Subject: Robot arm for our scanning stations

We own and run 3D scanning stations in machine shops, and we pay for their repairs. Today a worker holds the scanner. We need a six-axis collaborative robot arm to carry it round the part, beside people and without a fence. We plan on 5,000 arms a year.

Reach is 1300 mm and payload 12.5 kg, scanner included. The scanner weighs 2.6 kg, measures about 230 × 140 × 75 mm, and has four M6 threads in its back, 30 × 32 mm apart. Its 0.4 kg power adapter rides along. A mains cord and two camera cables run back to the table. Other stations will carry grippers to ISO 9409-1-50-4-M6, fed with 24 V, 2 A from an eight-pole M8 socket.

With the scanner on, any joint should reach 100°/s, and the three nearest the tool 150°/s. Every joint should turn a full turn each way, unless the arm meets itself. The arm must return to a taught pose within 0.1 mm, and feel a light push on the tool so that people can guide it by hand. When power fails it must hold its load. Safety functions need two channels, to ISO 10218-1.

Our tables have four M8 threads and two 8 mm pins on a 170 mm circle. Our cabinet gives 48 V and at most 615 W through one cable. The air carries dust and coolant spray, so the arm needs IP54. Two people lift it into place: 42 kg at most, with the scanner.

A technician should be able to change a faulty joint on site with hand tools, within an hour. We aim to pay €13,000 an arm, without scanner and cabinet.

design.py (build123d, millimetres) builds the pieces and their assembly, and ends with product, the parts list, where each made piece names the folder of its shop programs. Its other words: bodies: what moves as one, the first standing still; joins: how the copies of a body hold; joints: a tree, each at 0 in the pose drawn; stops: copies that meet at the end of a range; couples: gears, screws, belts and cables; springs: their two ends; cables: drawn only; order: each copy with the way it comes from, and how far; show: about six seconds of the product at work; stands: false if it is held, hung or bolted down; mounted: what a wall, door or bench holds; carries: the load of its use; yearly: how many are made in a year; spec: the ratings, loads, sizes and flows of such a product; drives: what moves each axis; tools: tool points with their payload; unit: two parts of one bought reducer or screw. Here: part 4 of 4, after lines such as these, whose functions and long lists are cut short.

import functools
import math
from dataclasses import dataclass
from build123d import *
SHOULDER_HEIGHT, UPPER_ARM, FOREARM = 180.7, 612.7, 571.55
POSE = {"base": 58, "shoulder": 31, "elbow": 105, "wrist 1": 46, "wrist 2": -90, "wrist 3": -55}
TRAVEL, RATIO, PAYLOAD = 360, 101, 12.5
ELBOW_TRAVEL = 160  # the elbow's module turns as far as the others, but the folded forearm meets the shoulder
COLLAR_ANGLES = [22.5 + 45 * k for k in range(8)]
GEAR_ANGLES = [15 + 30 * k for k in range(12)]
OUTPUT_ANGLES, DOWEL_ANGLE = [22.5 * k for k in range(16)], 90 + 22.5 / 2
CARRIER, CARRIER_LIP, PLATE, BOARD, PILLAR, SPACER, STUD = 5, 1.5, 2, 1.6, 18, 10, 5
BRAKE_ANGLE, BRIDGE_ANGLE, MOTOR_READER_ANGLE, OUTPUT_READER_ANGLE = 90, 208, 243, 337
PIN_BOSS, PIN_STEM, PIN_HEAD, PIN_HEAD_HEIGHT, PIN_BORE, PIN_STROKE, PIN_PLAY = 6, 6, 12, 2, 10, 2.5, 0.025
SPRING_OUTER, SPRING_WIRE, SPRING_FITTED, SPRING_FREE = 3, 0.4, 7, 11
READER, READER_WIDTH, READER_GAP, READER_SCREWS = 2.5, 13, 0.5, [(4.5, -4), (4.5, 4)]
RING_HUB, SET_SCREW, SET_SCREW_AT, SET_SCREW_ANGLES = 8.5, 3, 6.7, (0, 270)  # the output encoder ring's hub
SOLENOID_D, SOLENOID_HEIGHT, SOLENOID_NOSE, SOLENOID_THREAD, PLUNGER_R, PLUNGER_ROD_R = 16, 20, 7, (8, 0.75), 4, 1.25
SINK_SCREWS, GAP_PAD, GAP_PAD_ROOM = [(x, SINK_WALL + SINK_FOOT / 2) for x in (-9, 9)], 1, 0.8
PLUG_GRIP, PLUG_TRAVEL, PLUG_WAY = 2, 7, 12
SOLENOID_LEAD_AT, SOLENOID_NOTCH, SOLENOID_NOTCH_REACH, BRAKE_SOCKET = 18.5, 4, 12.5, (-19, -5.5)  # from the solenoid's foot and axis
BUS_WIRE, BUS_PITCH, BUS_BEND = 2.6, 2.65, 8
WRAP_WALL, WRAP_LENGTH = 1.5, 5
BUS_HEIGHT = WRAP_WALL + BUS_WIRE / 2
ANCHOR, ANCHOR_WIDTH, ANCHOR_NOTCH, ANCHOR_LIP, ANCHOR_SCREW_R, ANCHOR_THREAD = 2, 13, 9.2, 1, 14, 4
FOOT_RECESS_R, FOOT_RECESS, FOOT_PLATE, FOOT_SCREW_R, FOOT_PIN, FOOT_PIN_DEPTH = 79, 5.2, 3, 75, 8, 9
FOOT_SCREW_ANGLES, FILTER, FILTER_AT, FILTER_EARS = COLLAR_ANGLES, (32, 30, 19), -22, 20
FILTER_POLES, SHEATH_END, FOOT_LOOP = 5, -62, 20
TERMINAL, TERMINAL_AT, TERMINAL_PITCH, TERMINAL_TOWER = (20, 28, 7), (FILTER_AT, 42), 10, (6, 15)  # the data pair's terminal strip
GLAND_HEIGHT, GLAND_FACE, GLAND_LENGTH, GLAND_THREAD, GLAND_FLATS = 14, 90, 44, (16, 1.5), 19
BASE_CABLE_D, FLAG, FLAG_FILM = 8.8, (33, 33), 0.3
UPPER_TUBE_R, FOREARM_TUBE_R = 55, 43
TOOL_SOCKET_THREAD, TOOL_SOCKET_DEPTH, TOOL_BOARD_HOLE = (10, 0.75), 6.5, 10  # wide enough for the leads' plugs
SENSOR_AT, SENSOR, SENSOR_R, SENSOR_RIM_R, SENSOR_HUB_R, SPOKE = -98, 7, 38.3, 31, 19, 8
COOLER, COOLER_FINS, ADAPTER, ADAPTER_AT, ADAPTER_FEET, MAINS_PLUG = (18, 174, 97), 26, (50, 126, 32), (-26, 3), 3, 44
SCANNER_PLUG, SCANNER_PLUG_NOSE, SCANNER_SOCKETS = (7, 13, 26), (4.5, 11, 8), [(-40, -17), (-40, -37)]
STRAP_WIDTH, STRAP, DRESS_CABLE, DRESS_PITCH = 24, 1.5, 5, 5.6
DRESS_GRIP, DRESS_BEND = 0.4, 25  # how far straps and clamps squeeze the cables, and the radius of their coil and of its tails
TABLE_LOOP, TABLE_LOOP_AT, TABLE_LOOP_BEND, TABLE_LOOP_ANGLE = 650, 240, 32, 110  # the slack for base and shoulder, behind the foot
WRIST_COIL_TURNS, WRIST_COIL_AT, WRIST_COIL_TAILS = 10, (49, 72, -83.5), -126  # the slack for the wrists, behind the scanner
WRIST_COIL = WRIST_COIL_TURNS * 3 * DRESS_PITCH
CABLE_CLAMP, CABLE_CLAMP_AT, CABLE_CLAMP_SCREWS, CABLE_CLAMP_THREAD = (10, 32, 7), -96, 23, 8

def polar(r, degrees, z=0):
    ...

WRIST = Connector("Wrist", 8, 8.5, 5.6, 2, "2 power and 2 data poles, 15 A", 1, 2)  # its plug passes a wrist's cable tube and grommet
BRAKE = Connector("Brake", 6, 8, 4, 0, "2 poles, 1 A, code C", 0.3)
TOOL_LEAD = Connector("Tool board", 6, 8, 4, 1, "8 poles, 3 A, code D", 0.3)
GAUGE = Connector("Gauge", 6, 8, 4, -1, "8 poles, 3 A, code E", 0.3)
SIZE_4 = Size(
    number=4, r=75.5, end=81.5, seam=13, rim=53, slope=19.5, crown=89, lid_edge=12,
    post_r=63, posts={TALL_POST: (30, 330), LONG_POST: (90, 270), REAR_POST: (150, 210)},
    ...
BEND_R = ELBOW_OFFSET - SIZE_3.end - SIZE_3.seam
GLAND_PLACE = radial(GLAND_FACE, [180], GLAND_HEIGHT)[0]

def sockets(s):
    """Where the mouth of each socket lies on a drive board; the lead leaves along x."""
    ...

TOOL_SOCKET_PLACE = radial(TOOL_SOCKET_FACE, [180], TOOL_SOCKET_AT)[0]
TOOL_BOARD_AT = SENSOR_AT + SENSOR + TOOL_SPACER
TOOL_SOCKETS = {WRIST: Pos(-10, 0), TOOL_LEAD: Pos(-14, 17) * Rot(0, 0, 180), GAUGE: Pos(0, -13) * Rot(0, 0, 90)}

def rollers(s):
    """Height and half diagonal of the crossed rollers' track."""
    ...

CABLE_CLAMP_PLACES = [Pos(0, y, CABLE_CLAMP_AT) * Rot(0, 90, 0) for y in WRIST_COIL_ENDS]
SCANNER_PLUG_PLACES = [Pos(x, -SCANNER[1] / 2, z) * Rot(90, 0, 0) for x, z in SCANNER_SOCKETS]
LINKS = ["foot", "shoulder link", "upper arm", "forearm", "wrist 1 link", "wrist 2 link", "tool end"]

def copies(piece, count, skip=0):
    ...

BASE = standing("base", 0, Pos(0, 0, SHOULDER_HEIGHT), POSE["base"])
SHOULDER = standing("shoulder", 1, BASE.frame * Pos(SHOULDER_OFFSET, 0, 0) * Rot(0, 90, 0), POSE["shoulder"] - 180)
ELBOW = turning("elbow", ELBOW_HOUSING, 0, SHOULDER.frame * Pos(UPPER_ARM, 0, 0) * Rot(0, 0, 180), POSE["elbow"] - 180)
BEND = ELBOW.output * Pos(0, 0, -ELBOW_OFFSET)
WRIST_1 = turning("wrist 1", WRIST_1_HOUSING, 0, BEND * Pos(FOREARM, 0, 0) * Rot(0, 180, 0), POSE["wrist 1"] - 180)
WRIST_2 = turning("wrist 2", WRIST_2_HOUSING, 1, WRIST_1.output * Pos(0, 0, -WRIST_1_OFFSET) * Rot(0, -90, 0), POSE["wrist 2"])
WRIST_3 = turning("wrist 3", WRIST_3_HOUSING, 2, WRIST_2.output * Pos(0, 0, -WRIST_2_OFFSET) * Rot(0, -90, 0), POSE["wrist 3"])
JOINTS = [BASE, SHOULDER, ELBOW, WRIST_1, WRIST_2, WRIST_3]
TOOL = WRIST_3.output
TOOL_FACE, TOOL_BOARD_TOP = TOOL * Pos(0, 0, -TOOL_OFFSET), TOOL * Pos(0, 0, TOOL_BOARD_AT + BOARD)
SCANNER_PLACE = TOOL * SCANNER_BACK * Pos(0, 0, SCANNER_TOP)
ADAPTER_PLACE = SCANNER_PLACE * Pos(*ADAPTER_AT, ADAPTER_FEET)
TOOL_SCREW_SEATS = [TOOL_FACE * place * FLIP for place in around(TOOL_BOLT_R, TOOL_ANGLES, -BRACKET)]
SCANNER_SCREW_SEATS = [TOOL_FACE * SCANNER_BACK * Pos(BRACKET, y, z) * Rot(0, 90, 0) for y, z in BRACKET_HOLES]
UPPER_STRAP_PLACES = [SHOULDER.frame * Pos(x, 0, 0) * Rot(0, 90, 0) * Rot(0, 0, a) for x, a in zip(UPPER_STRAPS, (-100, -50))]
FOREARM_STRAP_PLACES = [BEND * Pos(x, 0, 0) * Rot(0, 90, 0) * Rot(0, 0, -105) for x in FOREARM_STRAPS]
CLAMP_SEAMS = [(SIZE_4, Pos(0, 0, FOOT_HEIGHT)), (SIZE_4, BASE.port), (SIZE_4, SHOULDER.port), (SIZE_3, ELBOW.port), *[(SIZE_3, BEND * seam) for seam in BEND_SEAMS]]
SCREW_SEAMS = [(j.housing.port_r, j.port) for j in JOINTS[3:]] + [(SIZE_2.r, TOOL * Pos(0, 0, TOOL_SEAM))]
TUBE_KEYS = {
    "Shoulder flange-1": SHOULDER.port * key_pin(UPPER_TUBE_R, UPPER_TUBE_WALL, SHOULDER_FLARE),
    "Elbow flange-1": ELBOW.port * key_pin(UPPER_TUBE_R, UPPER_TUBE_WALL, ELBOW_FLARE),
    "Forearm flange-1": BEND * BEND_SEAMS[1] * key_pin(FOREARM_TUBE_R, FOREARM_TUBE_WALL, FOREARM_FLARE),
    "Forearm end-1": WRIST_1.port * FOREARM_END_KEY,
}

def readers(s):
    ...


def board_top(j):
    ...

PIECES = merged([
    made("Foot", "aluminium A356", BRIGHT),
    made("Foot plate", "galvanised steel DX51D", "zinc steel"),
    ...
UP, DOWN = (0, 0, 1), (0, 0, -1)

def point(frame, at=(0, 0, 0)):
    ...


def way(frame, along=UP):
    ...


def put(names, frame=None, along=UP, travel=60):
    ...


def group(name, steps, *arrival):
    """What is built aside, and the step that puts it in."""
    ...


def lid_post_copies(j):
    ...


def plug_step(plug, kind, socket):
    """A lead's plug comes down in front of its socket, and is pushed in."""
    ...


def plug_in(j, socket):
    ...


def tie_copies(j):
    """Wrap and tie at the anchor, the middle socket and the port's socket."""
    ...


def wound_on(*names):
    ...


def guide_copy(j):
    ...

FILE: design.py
def module_steps(j):
    below, above = (j.frame, DOWN, 170), (j.frame, UP, 130)
    inner, outer, heads, screws = j.own("bearing inner ring", 2), j.own("bearing outer ring", 2), j.common("Read head", 3), j.common("Read head screw", 6)
    sink = [j.common("Heat sink"), j.common("Heat sink screw", len(SINK_SCREWS)), j.common("Gap pad")] if j.size.clamped else []
    return [
        put([j.housing_copy]),
        put(j.own("shaft seal"), *below),
        put(j.own("stator") + j.own("windings"), *above),
        *group(f"{j.name} gear", [
            put(j.own("output bearing") + j.own("circular spline") + j.own("flexspline")),
            put(j.own("output seal"), *below),
            put([inner[0], outer[0]], *below),  # the anvil reaches the spline's floor through the empty flexspline
            *group(f"{j.name} input", [put(j.own("motor shaft")), put(j.own("wave generator"), *above)], *above),  # with the anvil under the bearing's inner ring
        ], *below),
        put(j.own("gear screw", len(GEAR_ANGLES)), *below),
        put(j.own("wear ring"), *below),
        put(j.own("rotor hub"), *above),  # hub and rear bearing are pressed while the shaft's open end stands on an anvil
        put(j.own("rotor"), *above),
        *group(f"{j.name} carrier", [
            put(j.own("bearing carrier")),
            put(j.common("Brake bush"), *above),
            put([inner[1], outer[1]], *below),
            put(heads[:1], *above),
            put(screws[:2], *above),
        ], *above),
        put(j.common("Carrier screw", 3), *above),  # tightened in turn while the shaft is turned, so that the carrier settles in line
        put(j.own("motor encoder ring"), *above),
        *group(f"{j.name} clutch", [put(j.own("brake disc")), put(j.own("lining"), *above)], *above),
        *[put(j.common(piece), *above) for piece in ("Brake spring", "Brake pin")],
        put(j.own("star wheel"), *above),
        *[put([name], *above) for name in j.own("clutch washer", j.size.clutch.count) + j.own("shim") + j.own("circlip")],
        put(j.own("preload washer"), *below),
        *group(f"{j.name} output", [put(j.own("output flange")), put(j.own("cable tube"), *above), put(j.common("Output dowel"), *above)], *below),
        put(j.own("output screw", len(OUTPUT_ANGLES)) + j.own("grommet"), *below),
        put(j.common("Pillar", 3), *above),
        put(lid_post_copies(j), *above),
        *group(f"{j.name} plate", [
            put(j.own("encoder plate")),
            put(j.own("tube bush"), *above),
            put(heads[1:], *above),
            put(screws[2:], *above),
            put(j.common("Solenoid") + j.common("Solenoid plunger"), *above),
            put(j.common("Solenoid nut"), *below),
        ], *above),
        put(j.common("Board standoff", 3), *above),
        put(j.own("output encoder ring"), *above),
        *[put([screw], j.output, polar(1, angle), 6) for screw, angle in zip(j.common("Encoder set screw", 2), SET_SCREW_ANGLES)],
        *[put(names, *above) for names in sink],
        *group(f"{j.name} board", [put(j.own("drive board")), put(j.connectors("socket"), *above)], *above),
        put(j.common("Board screw", 3), *above),
        put(guide_copy(j), *above),
        *[plug_in(j, socket) for socket in j.size.connectors if socket != "port"],
        put(j.common("Lead anchor"), *below),
        put(j.common("Anchor screw", 2), *below),
        *wound_on(*tie_copies(j)[1], *tie_copies(j)[0]),
    ]


def lid_steps(j):
    screws = j.counted("Lid screw", lambda s: len(s.post_angles))
    return [plug_in(j, "port"), *wound_on(*tie_copies(j)[2]), put(j.own("lid O-ring"), j.frame, UP, 80), put(j.own("lid"), j.frame, UP, 80), put(screws, j.frame)]


def stretched_on(ring):
    return {"put": [ring], "in_place": "opened"}  # a closed band that waits on the neighbouring piece, and is stretched over the finished seam


def clamp_copies(k):
    """Cap, yoke, flat ring and the two screws of a clamp seam."""
    return [f"Size {CLAMP_SEAMS[k][0].number} {piece}-{k % 3 + 1}" for piece in ("clamp cap", "clamp yoke", "flat ring")] + copies("Clamp screw", 2, k)


def clamp_steps(k):
    seam, (cap, yoke, ring, *screws) = CLAMP_SEAMS[k][1], clamp_copies(k)
    return [put([yoke], seam, (0, -1, 0), 90), put([cap], seam, (0, 1, 0), 90), put(screws, seam, (0, 1, 0)), stretched_on(ring)]


def collar_copies(k):
    """Index pin, flat ring and the radial screws of a wrist seam."""
    return [f"Index pin-{k + 1}", f"Size 2 flat ring-{k}" if k else "Forearm flat ring-1", *copies("Seam screw", len(COLLAR_ANGLES), k)]


def collar_steps(k, name, steps):
    seam, (pin, ring, *screws) = SCREW_SEAMS[k][1], collar_copies(k)
    return [
        put([pin], seam, (1, 0, 0), 15),
        *group(name, steps, seam, DOWN),
        *[put([screw], seam, polar(1, angle), 15) for screw, angle in zip(screws, COLLAR_ANGLES)],
        stretched_on(ring),
    ]


def locked_screw_steps(piece, seats, k):
    """Each screw gets its lock washer before it is driven."""
    sets = zip(copies(piece, len(seats)), copies("Lock washer", len(seats), k), seats)
    return [step for screw, washer, seat in sets for step in group(f"{screw.lower()} set", [put([screw]), put([washer], seat, DOWN, 20)], seat, UP, 20)]


def tube_end_steps(k, *arrival):
    """A tube's end piece gets its key pin, and is bonded in."""
    end, key = list(TUBE_KEYS.items())[k]
    return group(f"tube end {k + 1}", [put([end]), put(copies("Tube key pin", 1, k), key, DOWN, 15)], *arrival)


TOOL_BOARD_SOCKETS, TOOL_BOARD_PLUGS = ([f"Wrist {half}-7", f"Tool board {half}-1", f"Gauge {half}-1"] for half in ("socket", "plug"))
FOOT_STEPS = [put(["Foot-1"]), put(["Cable gland-1"], GLAND_PLACE), *wound_on("Cable tag-1")]
# The plate is wired beside the foot. Then the base cable is drawn back, and its gland's cap nut is tightened.
SOLE_STEPS = [
    put(["Foot O-ring-1"], Pos(), DOWN),
    *group("foot plate", [
        put(["Foot plate-1"]),
        put(["Line filter-1", "Data terminal-1"], Pos()),
        put(copies("Filter screw", 2) + copies("Terminal strip screw", 2), Pos()),
    ], Pos(), DOWN),
    put(copies("Foot plate screw", len(FOOT_SCREW_ANGLES)), Pos(), DOWN),
]
UPPER_TUBE_STEPS = [put(["Upper tube-1"]), *tube_end_steps(0, SHOULDER.port, DOWN), *tube_end_steps(1, SHOULDER.port)]
FOREARM_STEPS = [put(["Forearm tube-1"]), *tube_end_steps(2, WRIST_1.port), *tube_end_steps(3, WRIST_1.port, DOWN)]
TOOL_STEPS = [
    put(["Tool body-1"]),
    *group("force sensor", [
        put(["Tool flange-1"]),
        *[put(names, TOOL) for names in (["Tool O-ring-1"], copies("Sensor dowel", 2), ["Force sensor-1"], ["Strain gauges-1"], copies("Sensor hub screw", 4))],
    ], TOOL, UP, 70),
    put(copies("Sensor rim screw", 8), TOOL),
    put(copies("Tool board standoff", 3), TOOL),
    *group("tool board", [put(["Tool board-1"]), put(TOOL_BOARD_SOCKETS, TOOL)], TOOL),
    put(copies("Tool board screw", 3), TOOL),
    put(["Tool connector-1"], TOOL * TOOL_SOCKET_PLACE),  # its lead turns freely while it is screwed in
    *[plug_step(plug, kind, TOOL * place) for plug, (kind, place) in zip(TOOL_BOARD_PLUGS, TOOL_SOCKETS.items())],
]
SCANNER_STEPS = [
    put(["Tool dowel-1"], TOOL, DOWN),
    put(["Scanner bracket-1"], TOOL, DOWN),
    *locked_screw_steps("Tool screw", TOOL_SCREW_SEATS, 0),
    *group("scanner", [
        put(["Scanner-1"]),
        put(["Power adapter-1"], TOOL),
        *[put(names, SCANNER_PLACE, (1, 0, 0)) for names in (copies("Cable clamp", 2), copies("Cable clamp screw", 4))],  # over the coil's tails
    ], SCANNER_PLACE, (-1, 0, 0)),
    *locked_screw_steps("Scanner screw", SCANNER_SCREW_SEATS, 1),
    put(copies("Scanner plug", 2), SCANNER_PLACE, (0, -1, 0), 20),
]
ORDER = [
    *FOOT_STEPS,
    *group("base", module_steps(BASE), BASE.frame), *clamp_steps(0),
    *SOLE_STEPS,
    *group("shoulder", module_steps(SHOULDER), SHOULDER.frame), *clamp_steps(1),
    *group("upper tube", UPPER_TUBE_STEPS, SHOULDER.port), *clamp_steps(2),
    *group("elbow", module_steps(ELBOW), SHOULDER.port), *clamp_steps(3),
    put(["Elbow bend-1"], BEND, DOWN), *clamp_steps(4),
    *group("forearm tube", FOREARM_STEPS, WRIST_1.port, DOWN), *clamp_steps(5),
    *[step for k, j in enumerate(JOINTS[3:]) for step in collar_steps(k, j.name, module_steps(j))],
    *collar_steps(3, "tool end", TOOL_STEPS),
    *[step for j in JOINTS for step in lid_steps(j)],
    *SCANNER_STEPS,
    {"put": copies("Upper arm strap", 2) + copies("Forearm strap", 2), "in_place": "wound"},
]


# What moves as one, and what holds it together


def copies_in(steps):
    return [name for step in steps for name in (copies_in(step["steps"]) if "group" in step else step["put"]) if name[0] != "@"]


def bodies():
    links = dict(zip(LINKS, [
        copies_in(FOOT_STEPS + SOLE_STEPS) + clamp_copies(0),
        clamp_copies(1),
        copies_in(UPPER_TUBE_STEPS) + clamp_copies(2) + clamp_copies(3) + copies("Upper arm strap", 2),
        ["Elbow bend-1"] + copies_in(FOREARM_STEPS) + clamp_copies(4) + clamp_copies(5) + collar_copies(0) + copies("Forearm strap", 2),
        collar_copies(1),
        collar_copies(2),
        copies_in(TOOL_STEPS + SCANNER_STEPS) + collar_copies(3),
    ]))
    for j in JOINTS:
        turned = ("motor shaft", "wave generator", "rotor hub", "rotor", "motor encoder ring", "brake disc", "lining", "shim", "circlip")
        rotor = [j.own(piece)[0] for piece in turned] + j.own("bearing inner ring", 2) + j.own("clutch washer", j.size.clutch.count)
        output = [j.own(piece)[0] for piece in ("output flange", "circular spline", "cable tube", "grommet", "preload washer", "output encoder ring")]
        output += j.own("output screw", len(OUTPUT_ANGLES)) + j.common("Output dowel") + j.common("Encoder set screw", 2) + j.own("bearing outer ring", 2)[:1]
        output += [*j.common("Lead anchor"), *j.common("Anchor screw", 2), *tie_copies(j)[0]]
        pin, wheel = j.common("Brake pin") + j.common("Solenoid plunger"), j.own("star wheel")
        links[j.body] += [name for name in copies_in(module_steps(j) + lid_steps(j)) if name not in rotor + output + pin + wheel]
        links[j.output_body] += output
        links[f"{j.name} rotor"], links[f"{j.name} brake pin"], links[f"{j.name} star wheel"] = rotor, pin, wheel
    return links

def module_joins(j):
    shaft, flange, tube, board = (j.own(piece)[0] for piece in ("motor shaft", "output flange", "cable tube", "drive board"))
    front, rear = j.own("bearing outer ring", 2)
    pressed = [
        *[(name, shaft) for name in j.own("wave generator") + j.own("rotor hub") + j.own("bearing inner ring", 2)],
        (front, *j.own("circular spline")),  # a push fit, in which the preload washer can shift it
        (*j.own("shaft seal"), j.housing_copy),
        j.common("Brake bush") + j.own("bearing carrier"),
        (*j.own("grommet"), flange),
        j.own("output seal") + j.own("output bearing"),
        j.own("tube bush") + j.own("encoder plate"),
        (*j.common("Output dowel"), flange),
        *zip(j.connectors("plug"), j.connectors("socket")),  # held by their contacts and latches
    ]
    bonded = [(*j.own("stator"), j.housing_copy), j.own("rotor") + j.own("rotor hub"), (tube, flange)]
    bonded += [(*j.own("motor encoder ring"), shaft), (rear, *j.own("bearing carrier")), j.own("lining") + j.own("brake disc")]
    bonded += [j.common("Gap pad") + j.common("Heat sink")] * j.size.clamped
    soldered = [[name, board, "solder"] for name in j.connectors("socket")]
    snapped = [[*j.own("circlip"), shaft, "snap"], [*guide_copy(j), board, "snap"]]
    tied = [[tie, held, "tie"] for (wrap, tie), base in zip(tie_copies(j), (*j.common("Lead anchor"), board, board)) for held in (wrap, base)]
    return [[*pair, "press"] for pair in pressed] + [[*pair, "glue"] for pair in bonded] + soldered + snapped + tied


CLAMPED = [
    ("Foot-1", "Size 4 output flange-1"), ("Size 4 housing-1", "Size 4 output flange-2"), ("Size 4 housing-2", "Shoulder flange-1"),
    ("Elbow housing-1", "Elbow flange-1"), ("Elbow bend-1", "Size 3 output flange-1"), ("Elbow bend-1", "Forearm flange-1"),
]
JOINS = [
    *[join for j in JOINTS for join in module_joins(j)],
    *[[half, lip, "clamp"] for k, lips in enumerate(CLAMPED) for half in clamp_copies(k)[:2] for lip in lips],
    *[[pin, rim, "press"] for pin, rim in zip(copies("Index pin", 4), ["Forearm end-1", *copies("Size 2 output flange", 3)])],
    *[[pin, end, "press"] for pin, end in zip(copies("Tube key pin", 4), TUBE_KEYS)],
    *[[end, "Upper tube-1", "glue"] for end in ("Shoulder flange-1", "Elbow flange-1")],
    *[[end, "Forearm tube-1", "glue"] for end in ("Forearm flange-1", "Forearm end-1")],
    *[[socket, "Tool board-1", "solder"] for socket in TOOL_BOARD_SOCKETS],
    *[[plug, socket, "press"] for plug, socket in zip(TOOL_BOARD_PLUGS, TOOL_BOARD_SOCKETS)],  # latched
    *[[plug, "Scanner-1", "press"] for plug in copies("Scanner plug", 2)],  # held by their contacts
    *[[strap, "Upper tube-1", "tie"] for strap in copies("Upper arm strap", 2)],  # wrapped and closed on itself
    *[[strap, "Forearm tube-1", "tie"] for strap in copies("Forearm strap", 2)],  # wrapped and closed on itself
    ["Strain gauges-1", "Force sensor-1", "glue"],
    *[[pin, "Tool flange-1", "press"] for pin in ["Tool dowel-1", *copies("Sensor dowel", 2)]],
    ["Power adapter-1", "Scanner-1", "glue"],  # double-sided adhesive tape
]


# The ways of the cables

OUT, IN = (1, 0, 0), (-1, 0, 0)
SIGNAL_WIRE, BUS_WIRES, PHASES = 1.2, {-1: "red plastic", 0: "white plastic", 1: "black plastic"}, {-1: "blue plastic", 0: "yellow plastic", 1: "brown plastic"}


def through(body, frame, *stations):
    return [[body, point(frame, at), way(frame, along)] for at, along in stations]


def backward(stations):
    return [[body, at, [-c for c in along]] for body, at, along in stations[::-1]]


def cable(d, finish, stations):
    return {"d": d, "finish": finish, "through": stations}


def bore_way(j, side):
    """From the middle socket under its tie, bunched through the guide, and down the cable tube, twisting with the joint, to the anchor's end."""
    s, y, (bunch_x, bunch_y, _) = j.size, side * BUS_PITCH, polar(BUS_PITCH / math.sqrt(3), 120 * side)
    plug = sockets(s)["bore"].position.X + PLUG_GRIP
    stations = through(j.body, board_top(j) * Pos(0, 0, BUS_HEIGHT), ((plug, y, 0), OUT), ((bunch_x - BUS_BEND, y, 0), OUT), ((bunch_x, bunch_y, -BUS_BEND), DOWN))
    stations += through(j.body, j.frame * Rot(0, 0, j.twist / 2), ((0, y, (s.z_board + s.z_under) / 2), DOWN))
    return stations + through(j.output_body, j.output * Pos(0, y, s.z_anchor), ((0, 0, 0), DOWN), ((0, 0, -ANCHOR - WRAP_LENGTH - ANCHOR_LIP), DOWN))


def port_way(j, side):
    """From the edge socket under its tie, down past the motor, and out through the window into the side port."""
    s, y = j.size, side * BUS_PITCH
    plug, run, z = sockets(s)["port"].position.X + PLUG_GRIP, s.run_r, s.z_board + BOARD + BUS_HEIGHT
    stations = [((plug, y, z), OUT), ((run - BUS_BEND, y, z), OUT), ((run, y, z - BUS_BEND), DOWN), ((run, y, BUS_BEND), DOWN), ((run + BUS_BEND, y, 0), OUT)]
    return through(j.body, j.frame, *stations)


def data_terminal_end(end):
    """Where the pair enters (-1) or leaves (1) its terminal strip."""
    return (TERMINAL_AT[0] + end * (TERMINAL[0] / 2 - 1), TERMINAL_AT[1], FOOT_RECESS + TERMINAL[2] / 2), OUT


def foot_way(side):
    """From the line filter, or the pair from its terminal strip, round a loop that lets the foot plate down."""
    y, z, r = side * BUS_PITCH, GLAND_HEIGHT, FOOT_LOOP
    start = ((FILTER_AT + FILTER[0] / 2, side * FILTER_POLES, z), OUT) if side else data_terminal_end(1)
    return through("foot", Pos(), start, ((1.5 * r, y, z), OUT), ((2.5 * r, y, z + r), UP), ((r, y, z + 2 * r), IN), ((0, y, z + 3 * r), UP))


def bus_ways(side):
    """The seven runs of one bus wire."""
    y = side * BUS_PITCH
    upper = through("upper arm", SHOULDER.frame, ((UPPER_ARM / 2, 0, y), OUT))
    bend = through("forearm", BEND, ((BEND_R, y, 0), OUT))
    tool = through("tool end", TOOL_BOARD_TOP * Pos(0, y, BUS_HEIGHT), ((0, 0, BUS_BEND), DOWN), ((TOOL_SOCKETS[WRIST].position.X + PLUG_GRIP, 0, 0), IN))
    return [
        foot_way(side) + backward(bore_way(BASE, side)),
        port_way(BASE, side) + backward(bore_way(SHOULDER, side)),
        port_way(SHOULDER, side) + upper + backward(port_way(ELBOW, side)),
        bore_way(ELBOW, side) + bend + backward(port_way(WRIST_1, side)),
        bore_way(WRIST_1, side) + backward(port_way(WRIST_2, side)),
        bore_way(WRIST_2, side) + backward(port_way(WRIST_3, side)),
        bore_way(WRIST_3, side) + tool,
    ]


def base_cores():
    """The base cable's cores from the end of its sheath: the pair to its terminal strip, and 0 V, 48 V and earth to the line filter."""
    cores = []
    for angle, finish in zip((0, 90, 180, 270), (BUS_WIRES[0], BUS_WIRES[1], BUS_WIRES[-1], "green plastic")):
        lay = Pos(0, 0, GLAND_HEIGHT) * Rot(angle, 0, 0)
        end = through("foot", lay, ((FILTER_AT - FILTER[0] / 2, FILTER_POLES, 0), OUT)) if angle else through("foot", Pos(), data_terminal_end(-1))
        cores.append(cable(BUS_WIRE, finish, through("foot", lay, ((SHEATH_END, BUS_PITCH / math.sqrt(2), 0), OUT)) + end))
    return cores


def module_cables(j):
    """A joint's three phases, its two encoder leads, the link between the output's read heads, and its brake lead."""
    s = j.size
    power, signal, bend = s.z_board + BOARD + s.phases.height / 2, s.z_board + BOARD + BRAKE.height / 2, 3.5 * s.wire
    leads = []
    for side, finish in PHASES.items():
        y = side * 1.25 * s.wire
        stations = [((s.coil_r, y, s.z_coils), UP), ((s.run_r, y, s.z_board - 2), UP), ((s.run_r - bend, y, power), IN)]
        leads.append(cable(s.wire, finish, through(j.body, j.frame * Rot(0, 0, s.lead_angle), *stations)))
    for (angle, z), socket_angle in zip(readers(s), (MOTOR_READER_ANGLE, s.output_socket_angle)):
        low, plug = z + READER / 2, s.board_r - 4 + PLUG_GRIP
        head = through(j.body, j.frame * Rot(0, 0, angle), ((s.ring_r + 7.5, 0, low), OUT))
        stations = [((plug, 0, low), OUT), ((s.run_r, 0, low + 5), UP), ((s.run_r, 0, signal - 5), UP), ((plug, 0, signal), IN)]
        leads.append(cable(SIGNAL_WIRE, "grey plastic", head + through(j.body, j.frame * Rot(0, 0, socket_angle), *stations)))
    ends = ((-180, s.ring_r - 2, READER_WIDTH / 2), (-90, s.ring_r - 1, 0), (0, s.ring_r - 2, -READER_WIDTH / 2))
    link = [through(j.body, j.frame * Rot(0, 0, OUTPUT_READER_ANGLE + angle), ((x, y, s.z_plate + SIGNAL_WIRE / 2), (0, 1, 0)))[0] for angle, x, y in ends]
    x, y, z = BRAKE_SOCKET[0] - PLUG_GRIP, BRAKE_SOCKET[1], signal - s.z_plate - SOLENOID_LEAD_AT
    loop = [((-SOLENOID_D / 2, 0, 0), IN), ((x, 0, 0), IN), ((x - math.hypot(y, z) / 2, y / 2, z / 2), (0, y, z)), ((x, y, z), OUT)]
    brake = through(j.body, j.frame * Pos(0, s.pin_r, s.z_plate + SOLENOID_LEAD_AT), *loop)
    return leads + [cable(SIGNAL_WIRE, "grey plastic", link), cable(SIGNAL_WIRE, "red plastic", brake)]


def tool_cables():
    socket, gauges = (TOOL_BOARD_TOP * TOOL_SOCKETS[kind] * Pos(PLUG_GRIP, 0, kind.height / 2) for kind in (TOOL_LEAD, GAUGE))
    foil = through("tool end", TOOL, ((0, 10, SENSOR_AT + SENSOR + 1), (0, -1, 0)), ((0, 0, TOOL_BOARD_AT + BOARD / 2), (0, -1, 1)))
    return [
        cable(2.2, "grey plastic", through("tool end", TOOL * TOOL_SOCKET_PLACE, ((0, 0, -TOOL_SOCKET_DEPTH), DOWN)) + through("tool end", socket, ((0, 0, 0), IN))),
        cable(SIGNAL_WIRE, "grey plastic", foil + through("tool end", gauges, ((0, 0, 0), IN))),
    ]


def flowing(*runs):
    """Stations through the points of (body, frame, points), each heading from the point before it to the next."""
    points = [(body, Vector(point(frame, at))) for body, frame, *places in runs for at in places]
    legs = [(b - a).normalized() for (_, a), (_, b) in zip(points, points[1:])]
    return [[body, list(at), list((a + b).normalized())] for (body, at), a, b in zip(points, legs[:1] + legs, legs + legs[-1:])]


def table_loop(side):
    """From where the user ties the cables to the table, out and back in a long bight that pays out as they wind round foot and shoulder."""
    y, r, near, far = side * DRESS_PITCH, TABLE_LOOP_BEND, TABLE_LOOP_AT, TABLE_LOOP_AT + TABLE_LOOP
    stations = [((near, 2 * r - y, 0), IN), ((near - r + y, r, 0), (0, -1, 0)), ((near, y, 0), OUT)]
    stations += [((far, y, 0), OUT), ((far + r + y, -r, 0), (0, -1, 0)), ((far, -2 * r - y, 0), IN), ((near + r, -2 * r - y, 0), IN)]
    return through("foot", Rot(0, 0, TABLE_LOOP_ANGLE) * Pos(0, 0, DRESS_CABLE / 2), *stations)


def wrist_coil(side):
    """The three cables are heat-set side by side into one retractile coil. Closed, it lies across the bracket; the wrists draw it out."""
    steps, lead = 8 * WRIST_COIL_TURNS, WRIST_COIL / WRIST_COIL_TURNS
    places = [Pos(WRIST_COIL_AT) * Pos(0, side * DRESS_PITCH - WRIST_COIL * k / steps) * Rot(0, -45 * k, 0) for k in range(steps + 1)]
    return [through("tool end", SCANNER_PLACE * place, ((0, 0, DRESS_BEND), (-math.tau * DRESS_BEND, -lead, 0)))[0] for place in places]


def coil_tail(side):
    """On the scanner's back: down through the clamp that takes the coil's pull, under the bracket, and up through the second clamp."""
    y, z, r, past, low = side * DRESS_PITCH, DRESS_CABLE / 2, DRESS_BEND, CABLE_CLAMP[0] / 2, CABLE_CLAMP_AT - WRIST_COIL_TAILS
    first, second = (SCANNER_PLACE * place for place in CABLE_CLAMP_PLACES)
    down = through("tool end", first, ((-past, y, z), OUT), ((low - r, y, z), OUT), ((low - y, r, z), (0, 1, 0)))
    return down + through("tool end", second, ((low - y, -r, z), (0, 1, 0)), ((low - r, -y, z), IN), ((-past, -y, z), IN))


def dress_cable(side):
    """One of the scanner's three cables, from the table along the arm under the straps."""
    y, lift, past = side * DRESS_PITCH, STRAP + DRESS_PITCH / 2, STRAP_WIDTH / 2 + 2

    def under(body, place, r):
        return through(body, place, ((r + lift, -y, -past), UP), ((r + lift, -y, past), UP))

    run = [
        *table_loop(side),
        *flowing(("shoulder link", BASE.frame, (195 + y, 86, -110), (190 + y, 85, 0), (180 + y, 50, 85))),
        *through("upper arm", UPPER_STRAP_PLACES[0], ((SIZE_4.r - 2, -y, -56), (-0.5, 0, 1))),
        *under("upper arm", UPPER_STRAP_PLACES[0], UPPER_TUBE_R),
        *through("upper arm", UPPER_STRAP_PLACES[1], ((UPPER_TUBE_R + 17, -y, -140), UP)),
        *under("upper arm", UPPER_STRAP_PLACES[1], UPPER_TUBE_R),
        *through("upper arm", BEND, ((-113 + y, 58 + y / 2, 148 + y), (-0.3, -0.85, -0.45))),  # the elbow's slack
        *flowing(("upper arm", BEND, (-72, -10, 78 + y), (-46, -44, 70 + y)), ("forearm", BEND, (14, -72, 62 + y), (78, -48 + y / 2, 44 + y))),
        *[station for place in FOREARM_STRAP_PLACES for station in under("forearm", place, FOREARM_TUBE_R)],
    ]
    if side < 0:  # the mains cord goes to its plug by way of the coil
        run += flowing(("forearm", WRIST_1.frame, (80, -52, 24), (58, -25, 67), (34, -2, 78), (-9, 12, 82)), ("tool end", SCANNER_PLACE, (146, 154, -37), (101, 83, -42)))
        end = flowing(("tool end", SCANNER_PLACE, (4, 87, -56), (10, 110, -35), (-3, 140, -18), (-14, 141, -3), (-23, 125, 13)))
        end += through("tool end", ADAPTER_PLACE, ((0, ADAPTER[1] / 2 + MAINS_PLUG, ADAPTER[2] / 2), (0, -1, 0)))
    else:
        run += flowing(("forearm", WRIST_1.frame, (50, -54 - y, 14), (-16, -50 - y, 15), (-66 - y, -25 - y, 10)), ("tool end", SCANNER_PLACE, (100, 77, -53 + y)))
        end = through("tool end", SCANNER_PLACE * Pos(0, WRIST_COIL_AT[1] - 2 * y), ((17, 0, -62), UP), ((0, 0, -45), IN))
    return run + wrist_coil(side) + coil_tail(side) + end


BASE_CABLE = through("foot", Pos(), ((-160, -115, BASE_CABLE_D / 2), (-0.5, 1, 0)), ((-196, -28, 8), (0, 1, 0.15)))
BASE_CABLE += through("foot", GLAND_PLACE, ((0, 0, GLAND_LENGTH + 1 + FLAG[0]), DOWN), ((0, 0, -GLAND_FACE - SHEATH_END), DOWN))
COOLER_PLUG, ADAPTER_PLUG = (through("tool end", SCANNER_PLACE * place, ((0, 0, SCANNER_PLUG[2]), DOWN)) for place in SCANNER_PLUG_PLACES)
ADAPTER_LOOPS = [(11, -27, 4), (13, 100, -22), (14, 162, -25), (22, 180, -33), (30, 162, -39), (30, 100, -34), (39, 86, -42), (33, 105, -50), (18, 148, -47), (14, 162, -58), (14, 140, -69)]
ADAPTER_LEAD = [
    *through("tool end", ADAPTER_PLACE, ((ADAPTER[0] / 2, -50, 11), OUT)),
    *flowing(("tool end", SCANNER_PLACE, *ADAPTER_LOOPS, (16, 36, -101), (15, -100, -108), (-22, -140, -86), (-38, -166, -50))),
    *ADAPTER_PLUG,
]
COOLER_LEAD = through("tool end", SCANNER_PLACE, ((-66, -COOLER[1] / 2, -47), (0, -1, 0)), ((-68, -132, -59), (0, -1, 0)), ((-56, -166, -38), (0.4, 0, 1))) + COOLER_PLUG


def module_joints(j):
    s, angle, travel = j.size, POSE[j.name], ELBOW_TRAVEL if j is ELBOW else TRAVEL
    axis = {"at": point(j.frame, (0, 0, rollers(s)[0])), "axis": way(j.frame)}
    pin = {"at": point(j.frame, polar(s.pin_r, BRAKE_ANGLE, s.z_pin)), "axis": way(j.frame)}
    wheel = {"at": point(j.frame, (0, 0, s.z_wheel)), "axis": way(j.frame), "holds_by": j.own("clutch washer", s.clutch.count)[:1] + j.own("star wheel")}
    return [
        {"name": j.name, "type": "hinge", "on": LINKS[j.index], "moves": LINKS[j.index + 1], **axis, "range": [-travel - angle, travel - angle]},
        {"name": f"{j.name} rotor", "type": "hinge", "on": j.body, "moves": f"{j.name} rotor", **axis},
        {"name": f"{j.name} brake", "type": "slide", "on": j.body, "moves": f"{j.name} brake pin", **pin, "range": [0, PIN_STROKE]},
        {"name": f"{j.name} slip clutch", "type": "hinge", "on": f"{j.name} rotor", "moves": f"{j.name} star wheel", **wheel},
    ]


def brake_spring(j):
    floor, seat = (point(j.frame, polar(j.size.pin_r, BRAKE_ANGLE, j.size.z_pin - PIN_BORE + z)) for z in (0, SPRING_FITTED))
    return {"copy": j.common("Brake spring")[0], "from": [j.body, floor], "to": [f"{j.name} brake pin", seat]}


product = {
    "name": "Six-axis collaborative robot arm with 3D scanner",
    "yearly": 5000,
    "pieces": PIECES,
    "bodies": bodies(),
    "joins": JOINS,
    # The scanner's cables have slack for these ranges. The controller keeps the scanner itself off the arm and the table.
    "joints": [module_joints(j)[kind] for kind in range(4) for j in JOINTS],
    "couples": [
        {"follows": f"{j.name} rotor", "drive": j.name, "ratio": j.sense * RATIO, "between": j.own("wave generator") + j.own("circular spline"), "unit": True}
        for j in JOINTS
    ],
    "drives": [
        {"joint": j.name, "by": j.own("stator") + j.own("rotor"), "rated": j.size.torque[0], "peak": j.size.torque[1], "speed": j.size.speed, "brake": True}
        for j in JOINTS
    ],
    # The brakes are drawn released. Without power each spring lifts its pin's head between the star wheel's teeth.
    # A spring gives 1.9 N with its pin raised and 5 N with it down; a hot solenoid starts with 3 N and holds with 7 N.
    # From a tooth's underside the head rises through the whole wheel in 2.3 ms. At full speed a gap is open for 4.8, 2.8 and 2.4 ms.
    # The caught wheels slip at 4, 2 and 0.7 N m. With the gear's losses that is twice what holds the level arm and its payload,
    # and about what the gear bears in a collision.
    "springs": [brake_spring(j) for j in JOINTS],
    "stops": [
        {"joint": f"{j.name} brake", "at": at, "between": pair}
        for j in JOINTS
        for at, pair in ((0, j.common("Brake pin") + j.own("bearing carrier")), (PIN_STROKE, j.common("Solenoid plunger") + j.common("Solenoid")))
    ],
    # With arm and tool stretched out level, the rated payload asks 290 N m of the shoulder and 134 N m of the elbow.
    # The arm's whole rating: the scanner's 3.2 kg and its cable coil's 0.2 kg are part of it, and leave 9.1 kg
    "tools": [{"on": "Tool flange-1", "at": point(TOOL_FACE), "payload_kg": PAYLOAD}],
    # 48 V, 13 A, fused in the cabinet: by the base cable and the line filter, then by the red and black wires from board to board.
    # The controller shares the 615 W among the joints, so it slows a move that asks for peak torque. Every bus plug bears the whole 13 A, and the wires are 1.5 mm2 as far as the tool.
    # The 48 V is buffered at each bridge by 390 uF (size 4), 260 uF (size 3) or 90 uF (size 2). The cabinet precharges them.
    # The base cable's earth ends on the filter's case, which is screwed to the foot plate. The arm holds only protective extra-low voltage.
    # 12 V (gates), 5 V (read heads, 0.2 A) and 3.3 V (controller, bus): made on each drive board. 24 V, 2 A: made on the tool board, behind its own fuse, and led through two pins each way.
    # The tool board's processor switches the 24 V on, reads its current at a shunt, and switches it off after 10 ms above 2.3 A.
    # Data: one twisted RS-485 pair. It passes the filter by on its own terminal strip, and runs on beside the 48 V wires as one white lead
    # Motors: three phase leads to the bridge on the joint's own board, 25 A (size 4), 18 A (size 3) and 8 A (size 2) at peak.
    # Safety: a second processor on each drive board reads both encoders and the phase currents, and reports by its own transceiver.
    # Either processor stops the arm on a jump in motor current.
    # Brakes: a twin lead from each solenoid to two low-side switches in series, one for each processor. It pulls with 1 A for 30 ms and holds at 20% duty, 1.9 W.
    # Encoders: a grey lead from each to its board. The output's second read head is chained to the first by a link that is bonded to the plate.
    # Force sensor and tool connector: a grey lead each to the tool board.
    # Stop button: on the pendant. The cabinet slows the arm, then opens the 48 V on two channels, and all brakes fall in. The arm has no fan.
    # Scanner: a sheathed mains cord to its adapter and two camera cables outside under the straps, 24 V from the adapter by a looped lead, and a white lead to its cooler's fans.
    # The three outside cables are PUR robot cables for torsion, with a loop on the table, a bight behind the elbow and a retractile coil behind the scanner
    "cables": [
        cable(BASE_CABLE_D, "black rubber", BASE_CABLE),
        *base_cores(),
        *[cable(BUS_WIRE, finish, stations) for side, finish in BUS_WIRES.items() for stations in bus_ways(side)],
        *[lead for j in JOINTS for lead in module_cables(j)],
        *tool_cables(),
        *[cable(DRESS_CABLE, "black rubber", dress_cable(side)) for side in (-1, 0, 1)],
        cable(3.5, "black rubber", ADAPTER_LEAD),
        cable(6, "white plastic", COOLER_LEAD),
    ],
    "order": ORDER,
    "show": [
        {"move": {"base": -25, "shoulder": 14, "elbow": -28, "wrist 1": -14, "wrist 3": 25}, "seconds": 1.2},
        {"move": {"base": 20, "shoulder": -5, "elbow": -10, "wrist 1": 10, "wrist 2": 25, "wrist 3": 37}, "seconds": 1.2},
        {"move": {"base": 120, "shoulder": -25, "elbow": -15, "wrist 1": -40, "wrist 2": -25, "wrist 3": 70}, "seconds": 1.4},
        {"move": {"base": -240, "shoulder": 0, "elbow": -10, "wrist 1": -10, "wrist 2": 0, "wrist 3": 0}, "seconds": 3.2},
        {"move": {"base": 0, "elbow": 0, "wrist 1": 0}, "seconds": 2.2},
    ],
    "carries": [{"on": ["Tool flange-1"], "newtons": round(9.81 * PAYLOAD)}],
    "stands": False,
    "mounted": ["Foot-1"],
    # The arm's 33.5 kg, and an estimated 3.2 kg for scanner, adapter and bracket
    "spec": {"grams": 36700, "volts": 48, "watts": 615, "ip": 54, "mates": [["Foot-1", "PCD 170"], ["Tool flange-1", "PCD 50"]]},
}
